**Product:** a serial bus servo, that is, a geared motor with its own controller that moves a robot joint to a commanded angle and holds it.

**Who and why**
- Builders of small arms, quadrupeds and humanoids. One robot takes many servos, so price decides: this is a cheap product.
- 50,000 a year.

**Performance**
- 7.4 V supply, at most 18.5 W at stall.
- 19 kg cm (1.86 N m) stall torque.
- Continuous duty: 0.5 kg on a 100 mm lever.
- 300 degrees of travel, at 250 degrees a second or more unloaded.
- Angle read in steps of 0.5 degrees or finer.
- Backlash at the output of 1 degree or less.
- Legs jam: it must survive a two-second stall, then protect itself.

**Size and mass**
- Within 50 x 28 x 42 mm, without horns.
- 70 g or less.

**Must fit**
- Horns with the standard 25-tooth, 5.9 mm spline and an M3 screw, up to 20 mm across.
- A free horn of the same size on a 6 mm boss on the opposite face, coaxial with the output.
- Existing brackets: mounting faces 32 mm apart, M2 tapping screws in two rows 20.5 mm apart. From the output axis the screws are at 8.3 and 29.0 mm on the spline side, and at 8.3 and 32.75 mm on the other.
- Two Molex 5267 three-pin sockets (ground, supply, data), so that servos can be chained on a half-duplex bus at up to 1 Mbit/s.

**Environment**
- Indoors and dry.

**Maker**
- A maker of small geared drives, with hand assembly at bench presses.
- Moulds must open straight, without slides.
- Bores under 3 mm can't be ground in-house.

# The design

## What the joint asks of the motor

The lever load is 0.5 kg × 9.81 × 0.1 m = 0.49 N m. The jammed leg, at 1.86 N m, sizes everything else.

A brushed, iron-cored motor 17 mm across and 14.5 mm long gives 9 mN m at stall and 17,900 rpm free. If 60% of the torque survives the gears, the ratio must be 1.86 / (0.009 × 0.6) = 344. Teeth of 72/9 × 62/11 × 46/10 × 20/12 give 345.7, and 17,900 / 345.7 = 52 rpm, or 311 degrees a second.

Sharing the loss equally leaves 0.88 per mesh. Going back from the output, the gears carry 1.27, 0.31 and 0.063 N m at stall.

## Folding 345:1 into 50 mm

| Question | Option | At the brief's limits | Result |
|---|---|---|---|
| Train | Three equal meshes | 7:1 each; 10 teeth drive 70, at module 0.4 already 28 mm across without walls | Too wide |
| Train | Four meshes in a row | Centres 47.2 mm, plus motor and output wheel: 64 mm | Too long |
| Train | Four meshes folded over two pins | Motor 25.05 mm from the output | Chosen |
| Motor | Under the output | Blocks the shaft's tail, so the angle sensor needs its own gear, with play | Rejected |
| Motor | Beside the output's axis, under the gears | The tail turns the sensor directly | Chosen |
| Sensor | Magnetic encoder | No wear, but a dearer chip and a magnet | Rejected on price |
| Sensor | Potentiometer | 330 degrees in 1,024 steps: 0.32 degrees | Chosen |

The first and third gears share a 2 mm pin, 13.0 mm from the output. The second gear turns on a 1.2 mm pin 11.05 mm further on, only 1 mm from the motor's axis. That pin therefore stands on a hood over the motor pinion, and the second wheel is a bell that clears the hood.

The first wheel, 21.7 mm across, sets the case's width: about 0.2 mm of air, a 1.2 mm wall and the mould's draft and corner radius on each side make 24.7 mm.

## Teeth and pins at stall

The output teeth carry 1.86 N m / 8 mm = 232 N, hence module 0.8. Their root stress is estimated at 290 MPa, and half-hard C360 yields near 310 MPa: too close for an estimate, so the root's strength under repeated jams has to be worked out. Brass lets one turned piece carry spline, wheel and tail without hardening.

The third wheel carries 1.27 N m / 9.2 mm = 138 N on module 0.4 teeth 2 mm wide. With a form factor near 0.28 that is about 600 MPa, so it is case-hardened steel, as are the first, second and third pinions.

Both forces push the long pin the same way, 5.2 and 8.55 mm above the deck's seat. Held at that end only, the pin would see (232 × 5.2 + 138 × 8.55) / 0.785 mm³ = 3,000 MPa. Held in the top cover too, it sees about 840 MPa, and a hardened dowel takes some 1,800 MPa. Brass seats spread the pins' load in the cover's plastic.

The output runs in a 6 x 10 mm bearing above and a 3 x 8 mm one below. The tooth load along its line of action, 1,860 N mm / 7.52 mm = 247 N, splits into 135 and 112 N.

## Three shells that open straight

The middle case has a deck with gears above and motor, potentiometer and board below. Two shells would need the deck as another piece. Glass-filled nylon suits price, mass and volume; machined aluminium would cost cutting time on every shell.

The hood would normally need a slide in the mould. Instead, steel reaches up through the motor's pilot hole, which is widened under the short pin's boss.

Four 2 x 24 mm screws run from the top into the bottom cover and clamp all three shells. The gear pins dowel the top cover to the middle case; its lips, with 0.1 mm of play, only lead it in.

Round the spline, the raised top stands back to a radius of 10.8 mm. Underneath, the mounting lugs stay 10.5 mm from the axis. Both clear a 20 mm horn.

## Pieces

| Piece | Material | Process | What it asks of the shape |
|---|---|---|---|
| Three shells | PA6-GF30 | Injection moulded | Draft, 1.2 mm walls, straight opening |
| Output gear | Brass C360 | Turned, tapped, milled, broached, hobbed | A relief below the spline |
| First and second wheels, motor pinion | Brass C360 | Turned, hobbed | Open ends for the hob |
| Third wheel | 16MnCr5 | Turned, hobbed, hardened, bore ground | 7 mm bore, large enough to grind |
| Three pinions | 16MnCr5 | Turned, reamed, hobbed, hardened; two hubs ground, the second's knurled | Small bores reamed first, with room for movement |
| Two pin seats | Brass C360 | Turned, knurled, reamed | Flange for thrust |
| Board | FR4 | Placed and soldered | Cut round motor and screw posts |
| Label | PET | Die cut | Shallow recess |

Motor, potentiometer, bearings, dowels, sockets and screws are bought.

## Wires and board

No wire crosses the joint. Two wires join board and motor. Three from the potentiometer are at least 45 mm long and lie in a loop round it, so the board can be soldered beside the case, and later lifted there once the motor's two are unsoldered from its terminals. The two sockets hang under the board and open through a window in the underside.

## Building and opening it

1. Press the lower bearing and short pin into the middle case. An anvil through the pilot hole backs the hood.
2. Slide the first gear under the hood's boss and press in the long pin.
3. Screw the motor under the deck.
4. Drop in the second gear, output gear and third gear, and grease them.
5. Lower the top cover, with its bearing and seats, over the pins.
6. From below, push the potentiometer onto the output's tail and screw it down. Solder all five leads into the board, fix it, then solder the motor's two to its terminals.
7. Fit the bottom cover, the case screws and the label.

The same four screws open it for service. Changing the motor means lifting out the gears above its screws.

## Check against the brief

| Target | Verdict |
|---|---|
| 50 x 28 x 42 mm | Met: 45.2 x 24.7 x 36.5 mm |
| 70 g | 60 g specified, from a sum of the pieces; to be weighed |
| 1.86 N m stall | At the controller's limit of 2.49 A, 8.96 mN m × 345.7 = 3.1 N m before losses, or 1.86 N m if 60% survives; that leaves no margin, and the resistance of bridge, shunt and warming winding lowers the current, so at 60% it is missed. A higher ratio, for which the speed has room, or a stronger motor has to be worked out, then tested |
| 0.49 N m continuous | To be tested for heat |
| 18.5 W | Unchecked, the motor alone takes 7.4 V × 2.5 A = 18.5 W, and the logic's 15 mA adds 0.11 W, so the controller holds the motor to 2.49 A. Its winding is 7.4 V / 2.5 A = 2.96 ohms, and 2.49² × 2.96 + 0.11 = 18.46 W. With the loss in bridge and shunt it can reach 7.4 × 2.49 + 0.11 = 18.54 W, just over, so the limit has to come down to 2.48 A; to be tested |
| 250 degrees a second | 311 calculated; to be tested |
| 300 degrees | Met: the potentiometer reads 330 degrees, and the controller sets the limits |
| 0.5 degree steps | 0.32 degrees with a 10-bit converter on the board; to be tested |
| 1 degree backlash | 0.6 estimated when new; to be tested |
| Two-second stall | 37 J into a 14.7 g motor is about 6 K on average, but the winding heats first, and its rise has to be worked out from its copper's mass; the controller must then cut torque, which isn't in the model yet; to be tested |
| Horns, brackets, sockets | Sizes and places met: 25 teeth on 5.9 mm, faces 32 mm apart, screw rows 20.5 mm apart; the idler boss is coaxial only within the 0.1 mm play of the lips that locate the bottom cover, which need a closer fit |
| Bus at 1 Mbit/s | The board is drawn bare, and its circuit is still to be laid out; to be tested |
| Indoors and dry | Met without seals |
| No slides, no ground bores under 3 mm | Met: the shells open straight, and the only ground bore is the third wheel's, 7 mm across |
| Low price | Not costed; a price at 50,000 a year is needed before release |

Known weak spots:

- **Brass flanks.** At stall the output gear's and second wheel's flanks are over brass's limit. They bed in, and backlash grows with repeated stalls. That is the price of avoiding a hardened output. Legs do jam, so backlash must also be measured after repeated stalls; if it passes 1 degree, both pieces have to be hardened steel, which costs more to make, and the second wheel needs another hold on its pinion, whose knurl bites only softer metal. That hold is still to be worked out, and the model that follows has both pieces in brass.
- **One-sided links.** A link on the spline only, loaded 20 mm from the axis, pulls the shaft with 1.86 N m / 20 mm = 93 N at stall. That adds about 120 N to the upper bearing's 135 N, an estimated fifth over its static rating. A link should also bear on the idler boss; whether the buyer can rule out one-sided links is still to be asked, and if not, the upper bearing has to be larger.
- **Moulded centres.** The gear seats must lie within 0.03 mm of their places, so core pins will need correcting after the first shots. At that limit the last two meshes run free only by the play in their bores.
- **No hard stop.** A joint forced past its travel can enter the potentiometer's 30 degree gap. There the angle is lost and the motor could run on against a hand, so a resistor on the board pulls the open wiper's reading to the top of the converter's range. The controller cuts torque at any reading within 5 degrees of either end of the track, which is 10 degrees past the travel, and keeps it off until it is switched on again; the joint has to be turned back by hand first. The cut is to be tested before release.
- **Chaining.** Socket pins carry 3 A. Two servos stalled on one chain draw 5 A, so long chains need more than one supply point. Overloaded pins can burn, so the instructions call for a 3 A blade fuse at each supply point, feeding that point's servos alone. It carries one stall, 2.5 A, and leaves 0.5 A for the others. Two stalls at once can open it within their two seconds, so joints that may jam together need separate supply points; when a fuse opens, the joints it feeds go limp. At 4 A, a third over the pins' rating, it can take minutes to open, so each supply point also needs an electronic cut-off at 3 A, not yet chosen; the pins' heat at that current is to be tested.

design.py (build123d, millimetres) builds the pieces and their assembly, and ends with product, the parts list, where each made piece names the folder of its shop programs. Its other words: bodies: what moves as one, the first standing still; joins: how the copies of a body hold; joints: a tree, each at 0 in the pose drawn; couples: gears, screws, belts and cables; cables: drawn only; order: each copy with the way it comes from, and how far; show: about six seconds of the product at work; stands: false if it is held, hung or bolted down; mounted: what a wall, door or bench holds; yearly: how many are made in a year; spec: the ratings, loads, sizes and flows of such a product; drives: what moves each axis; tools: tool points with their payload; tolerances: datums, sizes and fits that matter, by piece. Part 1 of 2:

FILE: design.py
"""Dual-shaft serial bus servo: 7.4 V, 19 kg cm, 1:345, 300 degrees."""

import math

from build123d import *


# ---- Case. The output axis is at x = y = 0, the tip of the idler boss at z = 0.
CASE_NEAR, CASE_FAR, CASE_WIDTH = -10.1, 35.1, 24.7
CORNER_CHAMFER, CORNER_BLEND, CORNER_RADIUS, EDGE_RADIUS = 2.6, 1.8, 2.0, 0.25
BOTTOM_Z, LOWER_SEAM_Z, UPPER_SEAM_Z, TOP_Z, SEAM_BREAK = 4.1, 14.1, 26.6, 33.1, 0.12
WALL, RIB, BOSS_FLOOR, LEAD_IN, INSIDE_RADIUS = 1.2, 1.0, 1.0, 0.3, 0.4
DRAFT, CORE_DRAFT, STEP_DRAFT = 0.5, 1.0, 5
LOWER_SEAM_INSET = (UPPER_SEAM_Z - LOWER_SEAM_Z) * math.tan(math.radians(DRAFT))
# The gear pins dowel the top cover to the middle case; the lips only lead it in
LIP_HEIGHT, LIP_THICKNESS, LIP_LENGTH, LIP_PLAY, LIP_DRAFT, LIP_X, LIP_Y = 1.2, 1.0, 4.0, 0.1, 4.5, (3.2, 20.0), 5.4

# Mounting faces, 32 apart, with pilot holes for M2 tapping screws
PAD_HEIGHT, PAD_SLOPE, PAD_INSET, PAD_NEAR, STEP_BLEND = 1.5, 22, 0.25, 5.4, 0.15
TOP_FACE_Z, BOTTOM_FACE_Z = TOP_Z + PAD_HEIGHT, BOTTOM_Z - PAD_HEIGHT
MOUNT_Y, MOUNT_NEAR_X, MOUNT_TOP_FAR_X, MOUNT_BOTTOM_FAR_X = 10.25, 8.3, 29.0, 32.75
MOUNT_HOLE, MOUNT_MOUTH = 1.6, 1.9
MOUNT_DEPTH, MOUNT_BOSS = 4.0, 3.8
BULGE_TOP, BULGE_FOOT, LUG_BULGE = 3.1, 3.8, 2.7
TOP_MOUNTS = [(x, side * MOUNT_Y) for x in (MOUNT_NEAR_X, MOUNT_TOP_FAR_X) for side in (1, -1)]
BOTTOM_MOUNTS = [(x, side * MOUNT_Y) for x in (MOUNT_NEAR_X, MOUNT_BOTTOM_FAR_X) for side in (1, -1)]

# Top of the case
CREST_NEAR, CREST_FAR, CREST_WIDTH, CREST_HEIGHT, CREST_SLOPE = 8.0, 34.25, 14.5, 1.1, 15
CREST_Z = TOP_FACE_Z + CREST_HEIGHT
HORN_ROOM_FOOT, HORN_ROOM_TOP, HORN_ROOM_STEP = 10.8, 11.6, 0.4
RING_DIAMETER, RING_DEPTH, SHAFT_HOLE = 10.7, 0.4, 6.3
LABEL_X, LABEL_LENGTH, LABEL_WIDTH, LABEL_RADIUS, LABEL_THICKNESS = 22.5, 15.8, 10.7, 0.8, 0.1
LABEL_MARGIN, LABEL_DEPTH, LABEL_RECESS_RADIUS = 0.15, 0.2, 0.4
INDEX_RADIUS, INDEX_WIDTH, INDEX_DEPTH = 9.1, 0.6, 0.25
TICK_LENGTH, TICK_WIDTH, TICK_DEPTH, TICK_ANGLE, MARK_SLOPE = 1.5, 0.25, 0.1, 45, 25

# Underside
IDLER_DIAMETER, IDLER_HOLE, IDLER_HOLE_DEPTH, IDLER_RING, IDLER_GROOVE, IDLER_RING_HEIGHT = 6.0, 2.4, 6.0, 9.8, 7.8, 0.3
BLOCK_NEAR, BLOCK_FAR, BLOCK_WIDTH, BLOCK_Z, BLOCK_RAMP, BLOCK_PANEL = 17.7, 29.7, 18.4, 0.7, 2.7, (6.0, 12.0)
LUG_NEAR, LUG_CORNER_Y, LUG_INNER_X, LUG_INNER_Y, BOTTOM_PAD_INSET = 5.6, 9.0, 9.0, 6.1, 0.05
WINDOW_NEAR, WINDOW_FAR, WINDOW_WIDTH, POCKET_RADIUS = 11.1, 16.6, 20.8, 0.6

# Notch in the lower edge at the shaft end
NOTCH_WIDTH, NOTCH_DEPTH = 2.3, 2.3
NOTCH_END = -5.1

# Case screws: 2 mm pan-head tapping screws, from the top into the bottom cover
SCREW_DIAMETER, SCREW_PITCH, SCREW_LENGTH, SCREW_HEAD, SCREW_HEAD_HEIGHT = 2.0, 0.6, 24.0, 3.2, 1.3
NEAR_SCREWS = [(-7.25, side * 9.35) for side in (1, -1)]
FAR_SCREWS = BOTTOM_MOUNTS[2:]
COUNTERBORE, COUNTERBORE_DEPTH, CORNER_RECESS_RADIUS = 3.6, 1.5, 1.95
SCREW_CLEARANCE, SCREW_PILOT, POST_RADIUS = 2.3, 1.7, 2.1

# ---- Gear train: 72/9 x 62/11 x 46/10 x 20/12 = 345.7, with 0.6 degrees of backlash at the output, the pins' play included
# Topping is what the blank's radius falls short of a full tooth, in modules: it leaves the hardened pinions tips of 0.45 module or more.
PRESSURE_ANGLE = 20
MOTOR_PINION = dict(module=0.3, teeth=9, shift=0.4, topping=0.05, backlash=0.0)
FIRST_WHEEL = dict(module=0.3, teeth=72, shift=-0.7, topping=0.15, backlash=0.045)
FIRST_PINION = dict(module=0.3, teeth=11, shift=0.45, topping=0.1, backlash=0.0)
SECOND_WHEEL = dict(module=0.3, teeth=62, shift=-0.1, topping=0.0, backlash=0.03)
SECOND_PINION = dict(module=0.4, teeth=10, shift=0.4, topping=0.1, backlash=0.0)
THIRD_WHEEL = dict(module=0.4, teeth=46, shift=-0.75, topping=0.1, backlash=0.018)
THIRD_PINION = dict(module=0.8, teeth=12, shift=0.3, topping=0.05, backlash=0.012)
OUTPUT_WHEEL = dict(module=0.8, teeth=20, shift=-0.05, topping=0.1, backlash=0.0)

# Every mesh has one gear on the long pin, so the other three axes are placed from it, each within half of SEAT_POSITION
OUTPUT_CENTRES, SHORT_PIN_CENTRES, MOTOR_CENTRES, SEAT_POSITION = 13.0, 11.05, 12.05, 0.06
LONG_PIN_X = OUTPUT_CENTRES
SHORT_PIN_X, MOTOR_X = LONG_PIN_X + SHORT_PIN_CENTRES, LONG_PIN_X + MOTOR_CENTRES


def tip_radius(gear):
    return gear["module"] * (gear["teeth"] / 2 + 1 + gear["shift"] - gear["topping"])


def root_radius(gear):
    return gear["module"] * (gear["teeth"] / 2 - 1.25 + gear["shift"])


# Levels of the gears, from the deck up. Wheels that overlap stay WHEEL_CLEARANCE apart at any end of their end play
DECK_Z, DECK, END_PLAY, WHEEL_CLEARANCE, TIP_CLEARANCE, THRUST_GAP, THRUST_RISE = 19.4, 1.0, 0.2, 0.2, 0.25, 0.05, 0.15
DECK_UNDER_Z, GEAR_GAP = DECK_Z - DECK, END_PLAY + WHEEL_CLEARANCE
FIRST_FACE, SECOND_FACE, THIRD_FACE, OUTPUT_FACE, OUTPUT_WHEEL_Z = 1.0, 1.5, 2.0, 4.0, 22.65
FIRST_WHEEL_Z = DECK_Z + WHEEL_CLEARANCE + THRUST_GAP
SECOND_WHEEL_Z = FIRST_WHEEL_Z + FIRST_FACE + GEAR_GAP
THIRD_PINION_Z = SECOND_WHEEL_Z + SECOND_FACE + GEAR_GAP + THRUST_GAP
THIRD_WHEEL_Z = OUTPUT_WHEEL_Z + OUTPUT_FACE + GEAR_GAP + 2 * THRUST_GAP
THIRD_TOP_Z = THIRD_WHEEL_Z + THIRD_FACE + THRUST_RISE
GEAR_CEILING_Z = THIRD_TOP_Z + END_PLAY - 2 * THRUST_GAP
SECOND_TOP_Z = GEAR_CEILING_Z - END_PLAY + THRUST_GAP

# Hardened dowel pins and the gears' bores and hubs. The short pin is thin, to leave its pinion a rim of 1.2 tooth depths
LONG_PIN, LONG_PIN_LENGTH, SHORT_PIN, SHORT_PIN_LENGTH, PIN_TOP_Z, PIN_BOSS = 2.0, 16.0, 1.2, 10.0, 31.9, 5.0
# The bores are reamed before hardening, with room to move in it; the first pinion's thin hub also closes by 0.01 in its wheel
FIRST_BORE, SECOND_BORE, THIRD_BORE = 2.035, 1.225, 2.025
EDGE_BREAK, BORE_CHAMFER = 0.1, 0.15
# The first and third pinions' ground hubs drive their wheels by their interference alone
MOTOR_PRESS, FIRST_PRESS, THIRD_PRESS, KNURL_PRESS, PLASTIC_PRESS, PIN_STRAIN = 0.02, 0.025, 0.03, 0.08, 0.04, 0.007
FIRST_HUB, SECOND_HUB, THIRD_HUB, THRUST_FACE = 2.75, 3.0, 7.0, 4.0
HOOD_RADIUS, HOOD_ROOF_Z, HOOD_ROOF, HOOD_BOSS, HOOD_TOP_Z, HOOD_SHUT_OFF = 4.0, SECOND_WHEEL_Z, 1.5, 3.2, 24.8, 0.15
BELL_OUTSIDE, BELL_INSIDE, BELL_CROWN = 10.0, 8.5, 1.7
BELL_TOP_Z = THIRD_WHEEL_Z - GEAR_GAP - THRUST_GAP
BELL_HEIGHT, SECOND_PINION_Z = BELL_TOP_Z - SECOND_WHEEL_Z, HOOD_TOP_Z + THRUST_GAP
FIRST_PINION_LENGTH = THIRD_PINION_Z - THRUST_GAP - FIRST_WHEEL_Z
SECOND_HUB_LENGTH, SECOND_PINION_LENGTH = BELL_TOP_Z - SECOND_PINION_Z, SECOND_TOP_Z - SECOND_PINION_Z
THIRD_HUB_LENGTH, THIRD_PINION_LENGTH = THIRD_TOP_Z - THIRD_WHEEL_Z, THIRD_TOP_Z - THIRD_PINION_Z

# The pins' brass seats in the top cover; their holes end a full floor under the horn's recess
LONG_SEAT = dict(bore=2.02, diameter=4.0, flange=5.0)
SHORT_SEAT = dict(bore=1.22, diameter=2.8, flange=3.6)
SEAT_LENGTH, SEAT_FLANGE_HEIGHT, SEAT_HOLE_Z = 2.5, 0.5, TOP_Z - BOSS_FLOOR

# Output shaft: standard 25-tooth, 5.9 mm servo spline, tapped M3
SPLINE_TEETH, SPLINE_DIAMETER, SPLINE_ROOT, SPLINE_ROOT_LAND, SPLINE_GROOVE_ANGLE = 25, 5.9, 5.25, 0.1, 75
SPLINE_TIP_Z, SPLINE_CHAMFER, SPLINE_Z = 36.5, 0.45, 32.5
SPLINE_RELIEF = 5.1
HORN_THREAD, HORN_PITCH, HORN_MOUTH = 3.0, 0.5, 4.0
HORN_THREAD_DEPTH, HORN_DRILL_DEPTH = 6.0, 8.0
UPPER_BEARING, LOWER_BEARING = (6.0, 10.0, 2.5), (3.0, 8.0, 3.0)  # MR106 and 693: bore, outside, width
UPPER_BEARING_Z, LOWER_BEARING_Z, BEARING_RELIEF = GEAR_CEILING_Z, 16.3, 0.1
COLLAR, NECK, JOURNAL_FIT, TAIL_Z, TAIL_FLAT, TAIL_FLAT_LENGTH = 6.7, 3.8, 0.01, 13.0, 2.5, 2.8

SUPPLY_VOLTS, STALL_AMPS, RATED_TORQUE, STALL_TORQUE, FREE_SPEED, TRAVEL = 7.4, 2.5, 0.49, 1.86, 310, 300

# ---- Motor: brushed, iron core
MOTOR_DIAMETER, MOTOR_LENGTH, MOTOR_BOSS, MOTOR_BOSS_HEIGHT, MOTOR_REAR_BOSS = 17.0, 14.5, 4.5, 0.8, 1.2
MOTOR_SHAFT, MOTOR_SHAFT_END, MOTOR_CAN_RADIUS, MOTOR_HOLE_Y, MOTOR_TAG_Y, MOTOR_TAG = 1.2, 0.45, 0.6, 6.0, 6.0, (1.6, 0.3, 1.6)
MOTOR_PINION_Z, MOTOR_PINION_FACE, MOTOR_PINION_BORE = DECK_Z, 1.4, MOTOR_SHAFT - MOTOR_PRESS
MOTOR_SCREW, MOTOR_SCREW_PITCH, MOTOR_SCREW_LENGTH, MOTOR_SCREW_HEAD, MOTOR_SCREW_HEAD_HEIGHT = 1.6, 0.35, 3.0, 2.8, 0.8
MOTOR_SCREWS = [(MOTOR_X, side * MOTOR_HOLE_Y) for side in (1, -1)]
MOTOR_REAR_Z = DECK_UNDER_Z - MOTOR_LENGTH
MOTOR_PLAY, PILOT_PLAY, UNIT_PLAY, MOTOR_SCREW_CLEARANCE, CRADLE_Z = 0.3, 0.02, 0.04, 1.9, 15.0

# ---- Potentiometer: 5 k. Its acetal rotor is a push fit on a 3 mm D shaft, and floats in the body
POT_Z, POT_DIAMETER, POT_HEIGHT, POT_ROTOR, POT_PLAY, POT_POCKET_DEPTH = 15.5, 12.0, 2.6, 5.0, 0.15, 1.2
POT_EAR_Y, POT_EAR_WIDTH, POT_EAR_THICKNESS, POT_DISC, POT_DISC_THICKNESS = 8.0, 3.8, 0.8, 9.0, 0.8
POT_HOLE, POT_HOLE_FLAT, POT_SIDE_FLOAT, POT_END_FLOAT = 2.93, 2.43, 0.05, 0.25
POT_LUG_PITCH, POT_LUG_END, POT_LUG_DROP, POT_LUG = 2.5, 7.6, 2.25, (3.0, 1.0, 0.3)
POT_LOOP_RADIUS, POT_LOOP_PITCH = 7.35, 0.65

# ---- Control board and its Molex 5267 bus sockets
BOARD_Z, BOARD_THICKNESS, BOARD_NEAR, BOARD_FAR, BOARD_WIDTH = 10.0, 1.0, -8.3, 20.0, 21.2
BOARD_TOP_Z = BOARD_Z + BOARD_THICKNESS
BOARD_CORNER_X, BOARD_CORNER_Y, BOARD_RADIUS, BOARD_MOTOR_GAP = -4.6, 6.7, 2.0, 0.5
BOARD_SCREWS = [(8.0, side * 8.0) for side in (1, -1)]
SMALL_SCREW, SMALL_SCREW_PITCH, SMALL_SCREW_LENGTH, SMALL_SCREW_HEAD, SMALL_SCREW_HEAD_HEIGHT = 1.7, 0.5, 5.0, 3.0, 1.0
SMALL_PILOT, SMALL_PILOT_DEPTH, SMALL_CLEARANCE, SMALL_BOSS = 1.4, 4.7, 2.0, 3.9
SOCKET_X, SOCKET_Y, SOCKET_SIZE, SOCKET_WALL, SOCKET_FLOOR, SOCKET_KEY, SOCKET_SLIT = 13.85, 5.15, (4.9, 9.9, 5.9), 0.7, 1.4, 1.1, 0.6
SOCKET_PITCH, SOCKET_PIN, SOCKET_PIN_OFFSET, SOCKET_TAIL, SOCKET_HOLE = 2.5, 0.7, -0.65, 3.5, 0.85
SOCKET_PINS = [(SOCKET_X + SOCKET_PIN_OFFSET, side * SOCKET_Y + k * SOCKET_PITCH) for side in (1, -1) for k in (-1, 0, 1)]
MOTOR_PADS, MOTOR_PAD_HOLE, MOTOR_WIRE = [(18.2, side * 8.8) for side in (1, -1)], 1.0, 0.9
POT_PADS, POT_PAD_HOLE, POT_WIRE = [(9.8, k * POT_LUG_PITCH) for k in (-1, 0, 1)], 0.7, 0.6

UP = (Align.CENTER, Align.CENTER, Align.MIN)
DOWN = (Align.CENTER, Align.CENTER, Align.MAX)


def above(z):
    return Plane.XY.offset(z)


def below(z):
    return Plane(origin=(0, 0, z), x_dir=(1, 0, 0), z_dir=(0, 0, -1))


def tapered(outline, start_z, end_z, angle=0.0):
    """An outline extruded from start_z to end_z, its sides leaning in by the draft angle."""
    way = math.copysign(1, end_z - start_z)
    solids = []
    for face in outline.faces():
        with BuildPart() as prism:
            extrude(Pos(Z=start_z) * face, abs(end_z - start_z), dir=(0, 0, way))
            if angle:
                sides = prism.faces().filter_by(lambda side: abs(side.normal_at().Z) < 0.5)
                draft(sides, Plane(origin=(0, 0, start_z), z_dir=(0, 0, way)), angle)
        solids.append(prism.solid())
    return solids


def at(points, z):
    return [(x, y, z) for x, y in points]


def slope(height, angle):
    return height * math.tan(math.radians(angle))


# ---- Sketches


def strip(x0, x1, width, radius=0.0):
    """A rectangle from x0 to x1 on the centre line."""
    with BuildSketch() as shape:
        with Locations(((x0 + x1) / 2, 0)):
            Rectangle(x1 - x0, width)
        if radius:
            fillet(shape.vertices(), radius)
    return shape.sketch


def discs(points, diameter):
    with BuildSketch() as shape:
        with Locations(*points):
            Circle(diameter / 2)
    return shape.sketch


def case_outline(inset=0.0):
    """The case in plan: chamfered at the shaft end, rounded at the motor end."""
    with BuildSketch() as outline:
        add(strip(CASE_NEAR + inset, CASE_FAR - inset, CASE_WIDTH - 2 * inset))
        chamfer(outline.vertices().group_by(Axis.X)[0], CORNER_CHAMFER - inset * (2 - math.sqrt(2)))
        fillet(outline.vertices().filter_by(lambda v: v.X < 0), CORNER_BLEND - inset)
        fillet(outline.vertices().group_by(Axis.X)[-1], CORNER_RADIUS - inset)
    return outline.sketch


def corner_patches(screws, radius):
    """For each screw, a round about it that runs out through the two nearest walls."""
    with BuildSketch() as patches:
        for x, y in screws:
            with Locations((x + math.copysign(2 * radius, x), y + math.copysign(2 * radius, y))):
                RectangleRounded(6 * radius, 6 * radius, radius)
    return patches.sketch


def shell_room(seam_z, floor_z, inset=0.0):
    """The inside of a shell between the four screw posts, from its seam to its floor, with rounded corners."""
    with BuildSketch() as outline:
        add(strip(CASE_NEAR + inset + WALL, CASE_FAR - inset - WALL, CASE_WIDTH - 2 * (inset + WALL)))
        add(corner_patches(NEAR_SCREWS + FAR_SCREWS, POST_RADIUS), mode=Mode.SUBTRACT)
        box = outline.sketch.bounding_box()
        fillet(outline.vertices().filter_by(lambda v: min(v.X - box.min.X, box.max.X - v.X, box.max.Y - abs(v.Y)) < 0.01), WALL / 2)
    with BuildPart() as room:
        add(tapered(outline.sketch, seam_z, floor_z, DRAFT))
        fillet(room.edges().group_by(Axis.Z)[-1 if floor_z > seam_z else 0], INSIDE_RADIUS)
    return room.part


def lip_outline(inset=0.0, play=0.0):
    """Lips along the inside of the four walls, which reach past the seam into the next shell. Their outer faces stand `play` off the wall."""
    inner = inset + WALL + LIP_THICKNESS
    with BuildSketch() as outline:
        for x in LIP_X:
            add(strip(x - LIP_LENGTH / 2, x + LIP_LENGTH / 2, CASE_WIDTH))
        with GridLocations(0, 2 * LIP_Y, 1, 2):
            add(strip(CASE_NEAR, CASE_FAR, LIP_LENGTH / 2))
        add(strip(CASE_NEAR + inner, CASE_FAR - inner, CASE_WIDTH - 2 * inner), mode=Mode.SUBTRACT)
        edge = inset + WALL + play
        add(strip(CASE_NEAR + edge, CASE_FAR - edge, CASE_WIDTH - 2 * edge), mode=Mode.INTERSECT)
    return outline.sketch


def wall_bosses(points, diameter):
    """Bosses that run into the side walls."""
    with BuildSketch() as bosses:
        for x, y in points:
            SlotCenterPoint((x, y + math.copysign(diameter / 2, y)), (x, y), diameter)
    return bosses.sketch


def cross_rib(x):
    return strip(x - RIB / 2, x + RIB / 2, CASE_WIDTH)


def label_outline(x=0.0, margin=0.0, radius=LABEL_RADIUS):
    reach = LABEL_LENGTH / 2 + margin
    return strip(x - reach, x + reach, LABEL_WIDTH + 2 * margin, radius)


def index_marks(tick_angles):
    """Two index grooves across the case, and the finer ticks round the axis."""
    with BuildSketch() as grooves:
        with PolarLocations(INDEX_RADIUS, 2, start_angle=90):
            Rectangle(CASE_WIDTH / 2, INDEX_WIDTH, align=(Align.MIN, Align.CENTER))
    with BuildSketch() as ticks:
        for angle in tick_angles:
            with PolarLocations(INDEX_RADIUS, 1, start_angle=angle):
                Rectangle(TICK_LENGTH, TICK_WIDTH, align=(Align.MIN, Align.CENTER))
    return grooves.sketch, ticks.sketch


def gear_outline(gear):
    """Involute spur teeth, one of them centred on +x."""
    module, teeth = gear["module"], gear["teeth"]
    pressure = math.radians(PRESSURE_ANGLE)
    pitch, root, tip = module * teeth / 2, root_radius(gear), tip_radius(gear)
    base = pitch * math.cos(pressure)
    thickness = module * (math.pi / 2 + 2 * gear["shift"] * math.tan(pressure)) - gear["backlash"]

    def point(radius, side, turn=0.0):
        roll = math.acos(min(base / radius, 1))
        angle = turn + side * (thickness / (2 * pitch) + math.tan(pressure) - pressure - math.tan(roll) + roll)
        return radius * math.cos(angle), radius * math.sin(angle)

    start = max(base, root)
    with BuildLine() as tooth:
        for side in (-1, 1):
            Spline([point(start + (tip - start) * (k / 5) ** 1.5, side) for k in range(6)])
            if root < base:
                Line(point(root, side), point(base, side))
        RadiusArc(point(tip, -1), point(tip, 1), -tip)
        RadiusArc(point(root, 1), point(root, -1, 2 * math.pi / teeth), -root)
    with BuildSketch() as outline:
        make_face([edge.rotate(Axis.Z, 360 * k / teeth) for k in range(teeth) for edge in tooth.edges()])
    return outline.sketch


def spline_groove():
    """The four corners of the spline's groove on +x, in counter-clockwise order about the axis."""
    root, mouth = SPLINE_ROOT / 2, UPPER_BEARING[0] / 2
    narrow, wide = SPLINE_ROOT_LAND / 2, SPLINE_ROOT_LAND / 2 + slope(mouth - root, SPLINE_GROOVE_ANGLE / 2)
    return [(mouth, -wide), (root, -narrow), (root, narrow), (mouth, wide)]


def half_section(points):
    """The section of a turned piece, from its (radius, z) corners."""
    with BuildSketch(Plane.XZ) as section:
        with BuildLine():
            Polyline(points, close=True)
        make_face()
    return section.sketch


def d_section(diameter, across_flat):
    with BuildSketch() as section:
        Circle(diameter / 2)
        add(strip(across_flat - diameter / 2, diameter, diameter), mode=Mode.SUBTRACT)
    return section.sketch


# ---- Case


def top_cover_hollow():
    """The inside of the top cover."""
    ceiling_z, seat_boss_z = TOP_Z - WALL, GEAR_CEILING_Z + SEAT_FLANGE_HEIGHT
    roof_z = CREST_Z - LABEL_DEPTH - WALL
    seats = ((LONG_PIN_X, LONG_SEAT["diameter"]), (SHORT_PIN_X, SHORT_SEAT["diameter"]))
    bore, outside, width = UPPER_BEARING
    with BuildPart() as hollow:
        # The room follows the steps of the top
        add(shell_room(UPPER_SEAM_Z, ceiling_z))
        with BuildSketch() as under_pad:
            add(strip(HORN_ROOM_FOOT, MOUNT_TOP_FAR_X - MOUNT_BOSS / 2, 2 * MOUNT_Y))
            add(strip(HORN_ROOM_FOOT, CREST_FAR - WALL, CREST_WIDTH - WALL))
            Circle(HORN_ROOM_TOP + WALL, mode=Mode.SUBTRACT)
        add(tapered(under_pad.sketch, ceiling_z, ceiling_z + PAD_HEIGHT, STEP_DRAFT))
        add(tapered(strip(HORN_ROOM_TOP + 2 * WALL, CREST_FAR - 1.5 * WALL, CREST_WIDTH - 2.5 * WALL, INSIDE_RADIUS), ceiling_z + PAD_HEIGHT, roof_z, STEP_DRAFT))
        add(tapered(lip_outline(play=-WALL / 2), UPPER_SEAM_Z, roof_z, -DRAFT), mode=Mode.SUBTRACT)

        # Bosses for the bearing, the pin seats and the mounting screws, tied to the walls by ribs
        add(tapered(discs([(0, 0)], outside + 2 * WALL), ceiling_z, UPPER_BEARING_Z, CORE_DRAFT), mode=Mode.SUBTRACT)
        for x, diameter in seats:
            add(tapered(discs([(x, 0)], diameter + 2 * WALL), roof_z, seat_boss_z, CORE_DRAFT), mode=Mode.SUBTRACT)
        add(tapered(wall_bosses(TOP_MOUNTS, MOUNT_BOSS), ceiling_z, TOP_FACE_Z - MOUNT_DEPTH - BOSS_FLOOR, CORE_DRAFT), mode=Mode.SUBTRACT)
        for rib in (strip(CASE_NEAR, CASE_FAR, RIB), *(cross_rib(x) for x in (0, LONG_PIN_X + RIB, SHORT_PIN_X))):
            add(tapered(rib, roof_z, seat_boss_z + RIB / 2, DRAFT), mode=Mode.SUBTRACT)

        # The bearing's seat, relieved so that its shoulder touches the outer ring only
        with Locations((0, 0, UPPER_BEARING_Z)):
            Cylinder((outside - PLASTIC_PRESS) / 2, width, align=UP)
            Cone(outside / 2 + LEAD_IN, outside / 2 - LEAD_IN, 2 * LEAD_IN, align=UP)
            Cylinder((bore + outside) / 4, width + BEARING_RELIEF, align=UP)
            Cylinder(SHAFT_HOLE / 2, TOP_Z - RING_DEPTH - UPPER_BEARING_Z, align=UP)

        # Holes for the pin seats. The near half of each hole's end keeps the pin down; the far half is cored out to the roof
        for x, diameter in seats:
            with Locations((x, 0, seat_boss_z)):
                Cylinder((diameter - PLASTIC_PRESS) / 2, SEAT_HOLE_Z - seat_boss_z, align=UP)
                Cone(diameter / 2 + LEAD_IN, diameter / 2 - LEAD_IN, 2 * LEAD_IN, align=UP)
            core = discs([(x, 0)], diameter - LEAD_IN) & strip(x, x + diameter, diameter)
            add(tapered(core, SEAT_HOLE_Z, roof_z - LEAD_IN, CORE_DRAFT))

        # Holes for the case screws
        add(tapered(discs(NEAR_SCREWS, SCREW_CLEARANCE), UPPER_SEAM_Z, TOP_Z - COUNTERBORE_DEPTH, DRAFT))
        add(tapered(discs(FAR_SCREWS, SCREW_CLEARANCE), UPPER_SEAM_Z, TOP_Z, DRAFT))
    return hollow.part


def make_top_cover():
    pad_foot = slope(EDGE_RADIUS, PAD_SLOPE)
    grooves, ticks = index_marks((0, TICK_ANGLE, -TICK_ANGLE, 180))
    with BuildPart() as cover:
        add(tapered(case_outline(), UPPER_SEAM_Z, TOP_Z, DRAFT))
        fillet(cover.edges().group_by(Axis.Z)[-1], EDGE_RADIUS)
        chamfer(cover.edges().group_by(Axis.Z)[0], SEAM_BREAK)

        # Mounting face, bulged round its holes, and the crest that carries the label; both stand back from the horn
        with BuildPart() as steps:
            pad = strip(PAD_NEAR - pad_foot, CASE_FAR - PAD_INSET + pad_foot, CASE_WIDTH - 2 * (PAD_INSET - pad_foot))
            add(tapered(pad, TOP_Z - EDGE_RADIUS, TOP_FACE_Z, PAD_SLOPE))
            add(tapered(discs(TOP_MOUNTS, BULGE_TOP), TOP_FACE_Z, TOP_Z, -STEP_DRAFT))
            add(tapered(corner_patches(FAR_SCREWS, CORNER_RECESS_RADIUS), TOP_FACE_Z, TOP_Z - EDGE_RADIUS, STEP_DRAFT), mode=Mode.SUBTRACT)
            fillet(steps.faces().sort_by(Axis.Z)[-1].edges(), STEP_BLEND)
            add(tapered(strip(CREST_NEAR, CREST_FAR, CREST_WIDTH), TOP_FACE_Z - STEP_BLEND, CREST_Z, CREST_SLOPE))
            fillet(steps.faces().sort_by(Axis.Z)[-1].edges(), STEP_BLEND)
            crease = (HORN_ROOM_FOOT + slope(HORN_ROOM_STEP, STEP_DRAFT), TOP_Z + HORN_ROOM_STEP)
            revolve(half_section([(0, TOP_Z), (HORN_ROOM_FOOT, TOP_Z), crease, (HORN_ROOM_TOP, CREST_Z), (0, CREST_Z)]), Axis.Z, mode=Mode.SUBTRACT)

        # Recesses, index marks and holes
        add(tapered(discs([(0, 0)], RING_DIAMETER), TOP_Z, TOP_Z - RING_DEPTH, STEP_DRAFT), mode=Mode.SUBTRACT)
        add(tapered(label_outline(LABEL_X, LABEL_MARGIN, LABEL_RECESS_RADIUS), CREST_Z, CREST_Z - LABEL_DEPTH, STEP_DRAFT), mode=Mode.SUBTRACT)
        add(tapered(grooves, TOP_Z, TOP_Z - INDEX_DEPTH, MARK_SLOPE), mode=Mode.SUBTRACT)
        add(tapered(ticks, TOP_Z, TOP_Z - TICK_DEPTH, MARK_SLOPE), mode=Mode.SUBTRACT)
        add(tapered(discs(NEAR_SCREWS, COUNTERBORE), TOP_Z, TOP_Z - COUNTERBORE_DEPTH, CORE_DRAFT), mode=Mode.SUBTRACT)
        with Locations(*at(TOP_MOUNTS, TOP_FACE_Z)):
            CounterSinkHole(MOUNT_HOLE / 2, MOUNT_MOUTH / 2, MOUNT_DEPTH, 90)

        # The hollow, and lips that lead the cover into the middle case
        add(top_cover_hollow(), mode=Mode.SUBTRACT)
        add(tapered(lip_outline(play=LIP_PLAY), UPPER_SEAM_Z, UPPER_SEAM_Z - LIP_HEIGHT, LIP_DRAFT))
    return cover.part


def hood_hollow():
    """The motor's pilot hole and the room for its pinion, widened under the short pin's boss so that the hood needs no slide."""
    with BuildPart() as hollow:
        for x, diameter in ((MOTOR_X, MOTOR_BOSS + PILOT_PLAY), (SHORT_PIN_X, HOOD_BOSS + 2 * HOOD_SHUT_OFF)):
            with Locations((x, 0, DECK_UNDER_Z)):
                Cylinder(diameter / 2, DECK, align=UP)
            add(tapered(discs([(x, 0)], diameter), DECK_Z, HOOD_ROOF_Z, STEP_DRAFT))
    return hollow.part


def gear_chamber():
    """The room above the middle case's deck, with the holes that open into it."""
    bore, outside, _ = LOWER_BEARING
    with BuildPart() as room:
        add(shell_room(UPPER_SEAM_Z, DECK_Z))

        # Hood over the motor pinion, open toward the first wheel; its boss carries the short pin
        with BuildSketch() as hood:
            add(discs([(SHORT_PIN_X, 0)], 2 * HOOD_RADIUS))
            add(strip(LONG_PIN_X, LONG_PIN_X + tip_radius(FIRST_WHEEL) + TIP_CLEARANCE, CASE_WIDTH), mode=Mode.SUBTRACT)
        add(tapered(hood.sketch, DECK_Z, HOOD_ROOF_Z + HOOD_ROOF, CORE_DRAFT), mode=Mode.SUBTRACT)
        add(tapered(discs([(SHORT_PIN_X, 0)], HOOD_BOSS), HOOD_ROOF_Z, HOOD_TOP_Z, CORE_DRAFT), mode=Mode.SUBTRACT)
        add(tapered(discs([(LONG_PIN_X, 0)], THRUST_FACE), DECK_Z, FIRST_WHEEL_Z - THRUST_GAP, STEP_DRAFT), mode=Mode.SUBTRACT)

        # Cap over the tip of the potentiometer's screw
        add(tapered(discs([(0, POT_EAR_Y)], SMALL_BOSS), DECK_Z, POT_Z + SMALL_PILOT_DEPTH + BOSS_FLOOR, STEP_DRAFT), mode=Mode.SUBTRACT)

        # Seats of the lower bearing and the pins, and screw holes
        with Locations((0, 0, DECK_Z)):
            Cylinder((outside - PLASTIC_PRESS) / 2, DECK_Z - LOWER_BEARING_Z, align=DOWN)
            Cone(outside / 2 - LEAD_IN, outside / 2 + LEAD_IN, 2 * LEAD_IN, align=DOWN)
            Cylinder((bore + outside) / 4 + BEARING_RELIEF, DECK_Z - POT_Z, align=DOWN)
        for x, mouth_z, pin, length in ((LONG_PIN_X, FIRST_WHEEL_Z - THRUST_GAP, LONG_PIN, LONG_PIN_LENGTH), (SHORT_PIN_X, HOOD_TOP_Z, SHORT_PIN, SHORT_PIN_LENGTH)):
            with Locations((x, 0, mouth_z)):
                Cylinder(pin * (1 - PIN_STRAIN) / 2, mouth_z - PIN_TOP_Z + length, align=DOWN)
                Cone(pin / 2 - LEAD_IN / 2, pin / 2 + LEAD_IN / 2, LEAD_IN, align=DOWN)
        with Locations(*at(MOTOR_SCREWS, DECK_Z)):
            Cylinder(MOTOR_SCREW_CLEARANCE / 2, DECK, align=DOWN)
        add(tapered(discs(NEAR_SCREWS + FAR_SCREWS, SCREW_CLEARANCE), UPPER_SEAM_Z, DECK_Z, DRAFT))
    return room.part


def motor_room():
    """The room below the middle case's deck."""
    pocket, cradle = POT_DIAMETER + 2 * POT_PLAY, MOTOR_DIAMETER + 2 * MOTOR_PLAY
    pocket_z = POT_Z - POT_POCKET_DEPTH
    with BuildPart() as room:
        add(shell_room(LOWER_SEAM_Z, DECK_UNDER_Z, LOWER_SEAM_INSET))
        add(tapered(lip_outline(LOWER_SEAM_INSET, -WALL / 2), LOWER_SEAM_Z, DECK_UNDER_Z, -DRAFT), mode=Mode.SUBTRACT)

        # Cradle round the motor, and a pocket for the potentiometer with a gap that keys its ear
        with BuildPart(mode=Mode.SUBTRACT):
            add(tapered(discs([(MOTOR_X, 0)], cradle + 2 * RIB), DECK_UNDER_Z, CRADLE_Z, DRAFT))
            add(tapered(strip(MOTOR_X, CASE_FAR + WALL, CASE_WIDTH), CRADLE_Z, DECK_UNDER_Z, DRAFT), mode=Mode.SUBTRACT)
            add(tapered(cross_rib(MOTOR_X), DECK_UNDER_Z, CRADLE_Z, DRAFT))
            add(tapered(discs([(MOTOR_X, 0)], cradle), CRADLE_Z, DECK_UNDER_Z, DRAFT), mode=Mode.SUBTRACT)
        with BuildPart(mode=Mode.SUBTRACT):
            add(tapered(discs([(0, 0)], pocket + 2 * RIB), DECK_UNDER_Z, pocket_z, DRAFT))
            add(tapered(discs([(0, 0)], pocket), pocket_z, DECK_UNDER_Z, DRAFT), mode=Mode.SUBTRACT)
            add(tapered(Pos(0, POT_EAR_Y) * strip(-POT_EAR_WIDTH / 2 - POT_PLAY, POT_EAR_WIDTH / 2 + POT_PLAY, POT_EAR_Y), pocket_z, POT_Z, CORE_DRAFT), mode=Mode.SUBTRACT)

        # Bosses for the bearing, the long pin and the potentiometer's screw, and their ribs
        add(tapered(discs([(0, 0)], LOWER_BEARING[1] + 2 * RIB), DECK_UNDER_Z, POT_Z, CORE_DRAFT), mode=Mode.SUBTRACT)
        add(tapered(discs([(LONG_PIN_X, 0)], PIN_BOSS), DECK_UNDER_Z, CRADLE_Z, CORE_DRAFT), mode=Mode.SUBTRACT)
        add(tapered(wall_bosses([(0, POT_EAR_Y)], SMALL_BOSS), DECK_UNDER_Z, POT_Z, CORE_DRAFT), mode=Mode.SUBTRACT)
        for rib in (strip(CASE_NEAR, LONG_PIN_X, RIB), cross_rib(0), cross_rib(LONG_PIN_X)):
            add(tapered(rib, DECK_UNDER_Z, LOWER_BEARING_Z, DRAFT), mode=Mode.SUBTRACT)
        for x, y in BOARD_SCREWS:
            add(tapered(Pos(x, math.copysign(MOUNT_Y, y)) * strip(-RIB / 2, RIB / 2, 2 * WALL), DECK_UNDER_Z, LOWER_SEAM_Z, DRAFT), mode=Mode.SUBTRACT)
        add(hood_hollow())
        add(tapered(discs(NEAR_SCREWS + FAR_SCREWS, SCREW_CLEARANCE), LOWER_SEAM_Z, DECK_Z, DRAFT))
    return room.part


def make_middle_case():
    with BuildPart() as case:
        add(tapered(case_outline(), UPPER_SEAM_Z, LOWER_SEAM_Z, DRAFT))

        # The two rooms, lips that locate the bottom cover, and posts for the board
        add(gear_chamber(), mode=Mode.SUBTRACT)
        add(motor_room(), mode=Mode.SUBTRACT)
        add(tapered(lip_outline(LOWER_SEAM_INSET, LIP_PLAY), LOWER_SEAM_Z, LOWER_SEAM_Z - LIP_HEIGHT, LIP_DRAFT))
        add(tapered(discs(BOARD_SCREWS, SMALL_BOSS), DECK_UNDER_Z, BOARD_TOP_Z, DRAFT))
        with Locations(*(Location(place, (180, 0, 0)) for place in [(0, POT_EAR_Y, POT_Z), *at(BOARD_SCREWS, BOARD_TOP_Z)])):
            CounterSinkHole(SMALL_PILOT / 2, SMALL_SCREW / 2, SMALL_PILOT_DEPTH, 60)
    return case.part


def socket_recess():
    """The opening in the lower mounting face through which the plugs go in."""
    with BuildPart() as recess:
        margin = slope(PAD_HEIGHT, 2 * STEP_DRAFT)
        add(tapered(strip(WINDOW_NEAR - margin, WINDOW_FAR + margin, WINDOW_WIDTH + 2 * margin, POCKET_RADIUS), BOTTOM_FACE_Z, BOTTOM_Z, STEP_DRAFT))
    return recess.part


def block_ramp(wall=0.0):
    """The plane in which the underside block slopes down from the sockets, or the one a wall inside it."""
    return Plane(origin=(BLOCK_NEAR, 0, BOTTOM_FACE_Z), z_dir=(BOTTOM_FACE_Z - BLOCK_Z, 0, BLOCK_RAMP)).offset(wall)


def bottom_cover_hollow():
    """The inside of the bottom cover."""
    floor_z, well_z = BOTTOM_Z + WALL, MOTOR_REAR_Z - MOTOR_PLAY
    with BuildPart() as hollow:
        # The room is deeper under the motor, and deeper again in the block
        add(shell_room(LOWER_SEAM_Z, floor_z, LOWER_SEAM_INSET))
        add(tapered(strip(WINDOW_NEAR, WINDOW_FAR + WALL, WINDOW_WIDTH, POCKET_RADIUS / 2), floor_z, BOTTOM_Z, CORE_DRAFT))
        add(tapered(strip(WINDOW_FAR, BLOCK_FAR, WINDOW_WIDTH - RIB, POCKET_RADIUS), floor_z, well_z, CORE_DRAFT))
        add(tapered(discs([(MOTOR_X, 0)], MOTOR_DIAMETER + MOTOR_PLAY), floor_z + INSIDE_RADIUS, well_z, DRAFT))
        with BuildPart():
            add(tapered(strip(BLOCK_NEAR, BLOCK_FAR - RIB, BLOCK_WIDTH - 2 * RIB, INSIDE_RADIUS), well_z, BLOCK_Z + WALL, STEP_DRAFT))
            split(bisect_by=block_ramp(WALL))

        # Bosses behind the idler's hole and the near mounting holes, and the roof of the notch
        add(tapered(discs([(0, 0)], IDLER_HOLE + 2 * WALL), floor_z, IDLER_HOLE_DEPTH + BOSS_FLOOR, STEP_DRAFT), mode=Mode.SUBTRACT)
        add(tapered(wall_bosses(BOTTOM_MOUNTS[:2], MOUNT_BOSS), floor_z, BOTTOM_FACE_Z + MOUNT_DEPTH + BOSS_FLOOR, CORE_DRAFT), mode=Mode.SUBTRACT)
        add(tapered(strip(CASE_NEAR, NOTCH_END + WALL, NOTCH_WIDTH + 2 * WALL), floor_z, floor_z + NOTCH_DEPTH, CORE_DRAFT), mode=Mode.SUBTRACT)

        # Pilot holes for the case screws; the far ones stop above the mounting holes
        for screws, end_z in ((NEAR_SCREWS, floor_z), (FAR_SCREWS, BOTTOM_FACE_Z + MOUNT_DEPTH + BOSS_FLOOR)):
            with Locations(*at(screws, LOWER_SEAM_Z)):
                Cylinder(SCREW_PILOT / 2, LOWER_SEAM_Z - end_z, align=DOWN)
                Cone(SCREW_PILOT / 2, SCREW_CLEARANCE / 2, SCREW_PITCH, align=DOWN)
    return hollow.part


def make_bottom_cover():
    inset = slope(UPPER_SEAM_Z - BOTTOM_Z, DRAFT)
    pad_y, pad_far = CASE_WIDTH / 2 - inset - BOTTOM_PAD_INSET, CASE_FAR - inset - BOTTOM_PAD_INSET
    grooves, ticks = index_marks((0, TICK_ANGLE, -TICK_ANGLE))
    with BuildSketch() as pad:
        with BuildLine() as half:
            Polyline((SOCKET_X, 0), (SOCKET_X, LUG_INNER_Y), (LUG_INNER_X, LUG_INNER_Y), (LUG_NEAR, LUG_CORNER_Y), (LUG_NEAR, pad_y), (pad_far, pad_y), (pad_far, 0))
            mirror(half.line, Plane.XZ)
        make_face()
        fillet(pad.vertices().group_by(Axis.X)[-1], CORNER_RADIUS)
    with BuildPart() as cover:
        add(tapered(case_outline(LOWER_SEAM_INSET), LOWER_SEAM_Z, BOTTOM_Z, DRAFT))
        fillet(cover.edges().group_by(Axis.Z)[0], EDGE_RADIUS)
        chamfer(cover.edges().group_by(Axis.Z)[-1], SEAM_BREAK)

        # Mounting face, with two lugs toward the idler and a bulge round each hole.
        add(tapered(pad.sketch, BOTTOM_Z + EDGE_RADIUS, BOTTOM_FACE_Z, PAD_SLOPE))
        for holes, bulge in ((BOTTOM_MOUNTS[:2], LUG_BULGE), (BOTTOM_MOUNTS[2:], BULGE_TOP)):
            with Locations(*at(holes, BOTTOM_FACE_Z)):
                Cone(bulge / 2, BULGE_FOOT / 2 - BOTTOM_PAD_INSET, PAD_HEIGHT + EDGE_RADIUS, align=UP)

        # Block over the motor's terminals, and the idler boss for the free horn
        with BuildPart():
            add(tapered(strip(WINDOW_FAR, BLOCK_FAR, BLOCK_WIDTH, POCKET_RADIUS), BOTTOM_FACE_Z, BLOCK_Z, STEP_DRAFT))
            split(bisect_by=block_ramp())
        add(tapered(strip(MOTOR_X - BLOCK_PANEL[0] / 2, MOTOR_X + BLOCK_PANEL[0] / 2, BLOCK_PANEL[1], POCKET_RADIUS), BLOCK_Z, BLOCK_Z + LABEL_DEPTH, STEP_DRAFT), mode=Mode.SUBTRACT)
        add(tapered(discs([(0, 0)], IDLER_RING), BOTTOM_Z, BOTTOM_Z - IDLER_RING_HEIGHT, PAD_SLOPE))
        add(tapered(discs([(0, 0)], IDLER_GROOVE), BOTTOM_Z - IDLER_RING_HEIGHT, BOTTOM_Z, PAD_SLOPE), mode=Mode.SUBTRACT)
        add(tapered(discs([(0, 0)], IDLER_DIAMETER), BOTTOM_Z, 0, DRAFT))
        chamfer(cover.faces().sort_by(Axis.Z)[0].edges(), LEAD_IN)

        # Notch, index marks and holes
        add(tapered(strip(CASE_NEAR - WALL, NOTCH_END, NOTCH_WIDTH), BOTTOM_Z, BOTTOM_Z + NOTCH_DEPTH, CORE_DRAFT), mode=Mode.SUBTRACT)
        add(tapered(grooves, BOTTOM_Z, BOTTOM_Z + INDEX_DEPTH, MARK_SLOPE), mode=Mode.SUBTRACT)
        add(tapered(ticks, BOTTOM_Z, BOTTOM_Z + TICK_DEPTH, MARK_SLOPE), mode=Mode.SUBTRACT)
        add(tapered(discs([(0, 0)], IDLER_HOLE), 0, IDLER_HOLE_DEPTH, DRAFT), mode=Mode.SUBTRACT)
        with Locations(*(Location(place, (180, 0, 0)) for place in at(BOTTOM_MOUNTS, BOTTOM_FACE_Z))):
            CounterSinkHole(MOUNT_HOLE / 2, MOUNT_MOUTH / 2, MOUNT_DEPTH, 90)
        add(socket_recess(), mode=Mode.SUBTRACT)
        add(bottom_cover_hollow(), mode=Mode.SUBTRACT)
    return cover.part


def make_label():
    with BuildPart() as label:
        extrude(label_outline(), LABEL_THICKNESS)
    return label.part


# ---- Gears. Each but the output gear stands on z = 0.


def chamfered_bore(diameter, z0, z1, lead=BORE_CHAMFER):
    """A bore with a lead-in at each mouth."""
    radius = diameter / 2
    with BuildPart() as bore:
        revolve(half_section([(0, z0), (radius + lead, z0), (radius, z0 + lead), (radius, z1 - lead), (radius + lead, z1), (0, z1)]), Axis.Z)
    return bore.part


def wheel(gear, face, bore):
    """A plain spur wheel."""
    with BuildPart() as part:
        extrude(gear_outline(gear), face)
        add(chamfered_bore(bore, 0, face), mode=Mode.SUBTRACT)
    return part.part


def make_motor_pinion():
    return wheel(MOTOR_PINION, MOTOR_PINION_FACE, MOTOR_PINION_BORE)


def make_first_wheel():
    return wheel(FIRST_WHEEL, FIRST_FACE, FIRST_HUB)


def make_third_wheel():
    return wheel(THIRD_WHEEL, THIRD_FACE, THIRD_HUB)


def make_second_wheel():
    """A bell that clears the hood."""
    with BuildPart() as part:
        extrude(gear_outline(SECOND_WHEEL), SECOND_FACE)
        Cylinder(BELL_OUTSIDE / 2, BELL_HEIGHT, align=UP)
        chamfer(part.edges().group_by(Axis.Z)[-1], LEAD_IN)
        Cylinder(BELL_INSIDE / 2, BELL_HEIGHT - BELL_CROWN, align=UP, mode=Mode.SUBTRACT)
        add(chamfered_bore(SECOND_HUB, BELL_HEIGHT - BELL_CROWN, BELL_HEIGHT), mode=Mode.SUBTRACT)
    return part.part


def hub_pinion(gear, bore, hub, hub_length, length, lead):
    """A pinion above a hub, which is pressed into its wheel."""
    with BuildPart() as part:
        Cylinder(hub / 2, hub_length, align=UP)
        chamfer(part.edges().group_by(Axis.Z)[0], lead)
        add(tapered(gear_outline(gear), hub_length, length))
        add(chamfered_bore(bore, 0, length), mode=Mode.SUBTRACT)
    return part.part


def make_first_pinion():
    return hub_pinion(FIRST_PINION, FIRST_BORE, FIRST_HUB + FIRST_PRESS, FIRST_FACE, FIRST_PINION_LENGTH, EDGE_BREAK)

def make_second_pinion():
    """Its hub has a straight knurl that cuts into the brass wheel; it is drawn smooth"""
    return hub_pinion(SECOND_PINION, SECOND_BORE, SECOND_HUB + KNURL_PRESS, SECOND_HUB_LENGTH, SECOND_PINION_LENGTH, BORE_CHAMFER)


def make_third_pinion():
    """It stands in the product with its hub upward."""
    return hub_pinion(THIRD_PINION, THIRD_BORE, THIRD_HUB + THIRD_PRESS, THIRD_HUB_LENGTH, THIRD_PINION_LENGTH, LEAD_IN)


def output_profile():
    """The output gear's blank as (radius, z) corners from the tail's end up to the spline's tip, in the product's heights."""
    tail, journal = (LOWER_BEARING[0] - JOURNAL_FIT) / 2, (UPPER_BEARING[0] - JOURNAL_FIT) / 2
    neck_z, collar_z = LOWER_BEARING_Z + LOWER_BEARING[2], UPPER_BEARING_Z - END_PLAY
    journal_z, wheel_top = UPPER_BEARING_Z + UPPER_BEARING[2], OUTPUT_WHEEL_Z + OUTPUT_FACE
    rim, spline = tip_radius(OUTPUT_WHEEL), SPLINE_DIAMETER / 2
    return [
        (tail - LEAD_IN, TAIL_Z), (tail, TAIL_Z + LEAD_IN), (tail, neck_z), (NECK / 2, neck_z), (NECK / 2, OUTPUT_WHEEL_Z),
        (rim, OUTPUT_WHEEL_Z), (rim, wheel_top), (COLLAR / 2, wheel_top), (COLLAR / 2, collar_z), (journal, collar_z),
        (journal, journal_z), (SPLINE_RELIEF / 2, journal_z), (SPLINE_RELIEF / 2, SPLINE_Z), (spline, SPLINE_Z),
        (spline, SPLINE_TIP_Z - SPLINE_CHAMFER), (spline - SPLINE_CHAMFER, SPLINE_TIP_Z),
    ]


def make_output_gear():
    """Spline, wheel and the tail that turns the potentiometer, in one piece. Its origin is the product's."""
    with BuildPart() as part:
        revolve(half_section([(0, TAIL_Z), *output_profile(), (0, SPLINE_TIP_Z)]), Axis.Z)
        gaps = discs([(0, 0)], CASE_WIDTH) - gear_outline(OUTPUT_WHEEL)
        add(tapered(gaps, OUTPUT_WHEEL_Z, OUTPUT_WHEEL_Z + OUTPUT_FACE), mode=Mode.SUBTRACT)
        with BuildSketch(above(SPLINE_Z)):
            with PolarLocations(0, SPLINE_TEETH):
                Polygon(*reversed(spline_groove()), align=None)
        extrude(amount=SPLINE_TIP_Z - SPLINE_Z, mode=Mode.SUBTRACT)
        with Locations((0, 0, SPLINE_TIP_Z)):
            CounterSinkHole(HORN_THREAD / 2, HORN_MOUTH / 2, HORN_THREAD_DEPTH, 90)
            Hole((HORN_THREAD - HORN_PITCH) / 2, HORN_DRILL_DEPTH)

        # The tail's flat, with a lead-in for the potentiometer's rotor
        flat, flat_top = TAIL_FLAT - LOWER_BEARING[0] / 2, TAIL_Z + TAIL_FLAT_LENGTH
        corners = [(flat - LEAD_IN, TAIL_Z), (NECK, TAIL_Z), (NECK, flat_top), (flat, flat_top), (flat, TAIL_Z + LEAD_IN)]
        extrude(half_section(corners), NECK, both=True, mode=Mode.SUBTRACT)
    return part.part


def flanged_seat(bore, diameter, flange):
    """Its body has a straight knurl that grips the plastic; it is drawn smooth"""
    with BuildPart() as seat:
        Cylinder(diameter / 2, SEAT_LENGTH, align=UP)
        chamfer(seat.edges().group_by(Axis.Z)[-1], LEAD_IN)
        Cylinder(flange / 2, SEAT_FLANGE_HEIGHT, align=UP)
        with Locations(below(0)):
            CounterSinkHole(bore / 2, bore / 2 + LEAD_IN, SEAT_LENGTH, 90)
    return seat.part


def make_pin_seat():
    return flanged_seat(**LONG_SEAT)


def make_short_pin_seat():
    return flanged_seat(**SHORT_SEAT)


# ---- Control board


def board_outline():
    with BuildSketch() as outline:
        add(strip(BOARD_NEAR, BOARD_FAR, BOARD_WIDTH))
        for side in (1, -1):
            with Locations((BOARD_CORNER_X - BOARD_WIDTH / 2, side * (BOARD_CORNER_Y + BOARD_WIDTH / 2))):
                RectangleRounded(BOARD_WIDTH, BOARD_WIDTH, BOARD_RADIUS, mode=Mode.SUBTRACT)
        add(discs([(MOTOR_X, 0)], MOTOR_DIAMETER + 2 * BOARD_MOTOR_GAP), mode=Mode.SUBTRACT)
    return outline.sketch


def make_control_board():
    """The bare board; its copper and its soldered parts come with its layout"""
    with BuildPart() as board:
        extrude(board_outline(), BOARD_THICKNESS)
        for points, diameter in ((BOARD_SCREWS, SMALL_CLEARANCE), (SOCKET_PINS, SOCKET_HOLE), (MOTOR_PADS, MOTOR_PAD_HOLE), (POT_PADS, POT_PAD_HOLE)):
            with Locations(*points):
                Hole(diameter / 2)
    return board.part


# ---- Bought parts


def make_bus_socket():
    """Molex 5267, three pins at 2.5 pitch. It hangs under z = 0, and two cut corners key the plug."""
    depth, length, height = SOCKET_SIZE
    with BuildPart() as socket:
        with BuildSketch(below(0)) as shell:
            Rectangle(depth, length)
            chamfer(shell.vertices().group_by(Axis.X)[0], SOCKET_KEY)
        extrude(amount=height)
        with BuildSketch(below(-SOCKET_FLOOR)) as mouth:
            Rectangle(depth - 2 * SOCKET_WALL, length - 2 * SOCKET_WALL)
            chamfer(mouth.vertices().group_by(Axis.X)[0], SOCKET_KEY - SOCKET_WALL * (2 - math.sqrt(2)))
        extrude(amount=height, mode=Mode.SUBTRACT)
        with Locations((SOCKET_SLIT / 2, 0, -height)):
            Box(SOCKET_SLIT, length, height / 2, align=UP, mode=Mode.SUBTRACT)
        with Locations((SOCKET_PIN_OFFSET, 0, SOCKET_TAIL)), GridLocations(0, SOCKET_PITCH, 1, 3):
            Cylinder(SOCKET_PIN / 2, SOCKET_TAIL + height - SOCKET_WALL, align=DOWN)
    return socket.part


def make_motor():
    """Can, end cap and terminals. The front face is at z = 0."""
    with BuildPart() as motor:
        Cylinder(MOTOR_DIAMETER / 2, MOTOR_LENGTH, align=DOWN)
        fillet(motor.edges().filter_by(GeomType.CIRCLE), MOTOR_CAN_RADIUS)
        Cylinder(MOTOR_BOSS / 2, MOTOR_BOSS_HEIGHT, align=UP)
        chamfer(motor.edges().group_by(Axis.Z)[-1], 2 * EDGE_BREAK)
        with Locations((0, 0, -MOTOR_LENGTH)):
            Cylinder(MOTOR_BOSS / 2, MOTOR_REAR_BOSS, align=DOWN)
            with GridLocations(0, 2 * MOTOR_TAG_Y, 1, 2):
                Box(*MOTOR_TAG, align=DOWN)
        with GridLocations(0, 2 * MOTOR_HOLE_Y, 1, 2):
            Cylinder(MOTOR_SCREW / 2, MOTOR_SCREW_LENGTH, align=DOWN, mode=Mode.SUBTRACT)
        with Locations((0, 0, MOTOR_BOSS_HEIGHT)):
            Cylinder((MOTOR_SHAFT + UNIT_PLAY) / 2, MOTOR_BOSS_HEIGHT + MOTOR_LENGTH + MOTOR_SHAFT_END + THRUST_GAP, align=DOWN, mode=Mode.SUBTRACT)
    return motor.part


def make_motor_shaft():
    reach = MOTOR_PINION_Z + MOTOR_PINION_FACE - DECK_UNDER_Z
    with BuildPart() as shaft:
        with Locations((0, 0, reach)):
            Cylinder(MOTOR_SHAFT / 2, reach + MOTOR_LENGTH + MOTOR_SHAFT_END, align=DOWN)
        chamfer(shaft.edges().filter_by(GeomType.CIRCLE), EDGE_BREAK)
    return shaft.part


def make_potentiometer():
    """Its body hangs under z = 0, with a fixing ear and three solder lugs."""
    with BuildPart() as pot:
        Cylinder(POT_DIAMETER / 2, POT_HEIGHT, align=DOWN)
        chamfer(pot.edges().filter_by(GeomType.CIRCLE), LEAD_IN)
        with BuildSketch(above(-POT_EAR_THICKNESS)):
            SlotCenterPoint((0, POT_EAR_Y / 2), (0, POT_EAR_Y), POT_EAR_WIDTH)
            with Locations((0, POT_EAR_Y)):
                Circle(SMALL_CLEARANCE / 2, mode=Mode.SUBTRACT)
        extrude(amount=POT_EAR_THICKNESS)
        with Locations((POT_LUG_END, 0, -POT_LUG_DROP)), GridLocations(0, POT_LUG_PITCH, 1, 3):
            Box(*POT_LUG, align=(Align.MAX, Align.CENTER, Align.CENTER))
        Hole(POT_ROTOR / 2 + POT_SIDE_FLOAT)
        with Locations((0, 0, -POT_HEIGHT / 2)):
            Cylinder(POT_DISC / 2 + 2 * POT_SIDE_FLOAT, POT_DISC_THICKNESS + 2 * POT_END_FLOAT, mode=Mode.SUBTRACT)
    return pot.part


def make_potentiometer_rotor():
    with BuildPart() as rotor:
        Cylinder(POT_ROTOR / 2, POT_HEIGHT, align=DOWN)
        with Locations((0, 0, -POT_HEIGHT / 2)):
            Cylinder(POT_DISC / 2, POT_DISC_THICKNESS)
        extrude(d_section(POT_HOLE, POT_HOLE_FLAT), -POT_HEIGHT, mode=Mode.SUBTRACT)
        chamfer(rotor.faces().sort_by(Axis.Z)[-1].inner_wires()[0].edges(), LEAD_IN)
    return rotor.part


def bearing_ring(bearing, inner):
    """One ring of a ball bearing; the outer one includes the room of the balls and their cage"""
    bore, outside, width = bearing
    split = bore + (outside - bore) / 3
    small, large = (bore, split) if inner else (split + UNIT_PLAY, outside)
    with BuildPart() as ring:
        Cylinder(large / 2, width, align=UP)
        Hole(small / 2)
        if not inner:
            for z, align in ((0, UP), (width, DOWN)):
                with Locations((0, 0, z)):
                    Cylinder(outside / 2 - (outside - bore) / 8, width / 10, align=align, mode=Mode.SUBTRACT)
    return ring.part


def make_upper_bearing_inner():
    return bearing_ring(UPPER_BEARING, True)


def make_upper_bearing_outer():
    return bearing_ring(UPPER_BEARING, False)


def make_lower_bearing_inner():
    return bearing_ring(LOWER_BEARING, True)


def make_lower_bearing_outer():
    return bearing_ring(LOWER_BEARING, False)


def dowel_pin(diameter, length):
    """It stands on its lead chamfer at z = 0."""
    lead = 0.175 * diameter
    with BuildPart() as pin:
        with Locations((0, 0, lead)):
            Cylinder(diameter / 2, length - lead, align=UP)
        fillet(pin.edges().sort_by(Axis.Z)[-1], 0.08 * diameter)
        Cone(diameter / 2 - slope(lead, 15), diameter / 2, lead, align=UP)
    return pin.part


def make_long_pin():
    return dowel_pin(LONG_PIN, LONG_PIN_LENGTH)


def make_short_pin():
    return dowel_pin(SHORT_PIN, SHORT_PIN_LENGTH)


def pan_screw(diameter, length, head, height):
    """A pan head with a cross recess; it bears on z = 0."""
    with BuildPart() as screw:
        Cylinder(head / 2, height, align=UP)
        fillet(screw.edges().group_by(Axis.Z)[-1], 0.55 * height)
        Cylinder(diameter / 2, length, align=DOWN)
        chamfer(screw.edges().group_by(Axis.Z)[0], 0.15 * diameter)
        with BuildPart(mode=Mode.SUBTRACT):
            with BuildSketch(below(height)):
                for angle in (0, 90):
                    SlotOverall(head, 0.2 * head, rotation=angle)
                RegularPolygon(0.29 * head, 4)
            extrude(amount=height)
            with Locations((0, 0, height)):
                Cone(0.12 * head, 0.37 * head, 0.85 * height, align=DOWN, mode=Mode.INTERSECT)
    return screw.part


def make_case_screw():
    return pan_screw(SCREW_DIAMETER, SCREW_LENGTH, SCREW_HEAD, SCREW_HEAD_HEIGHT)
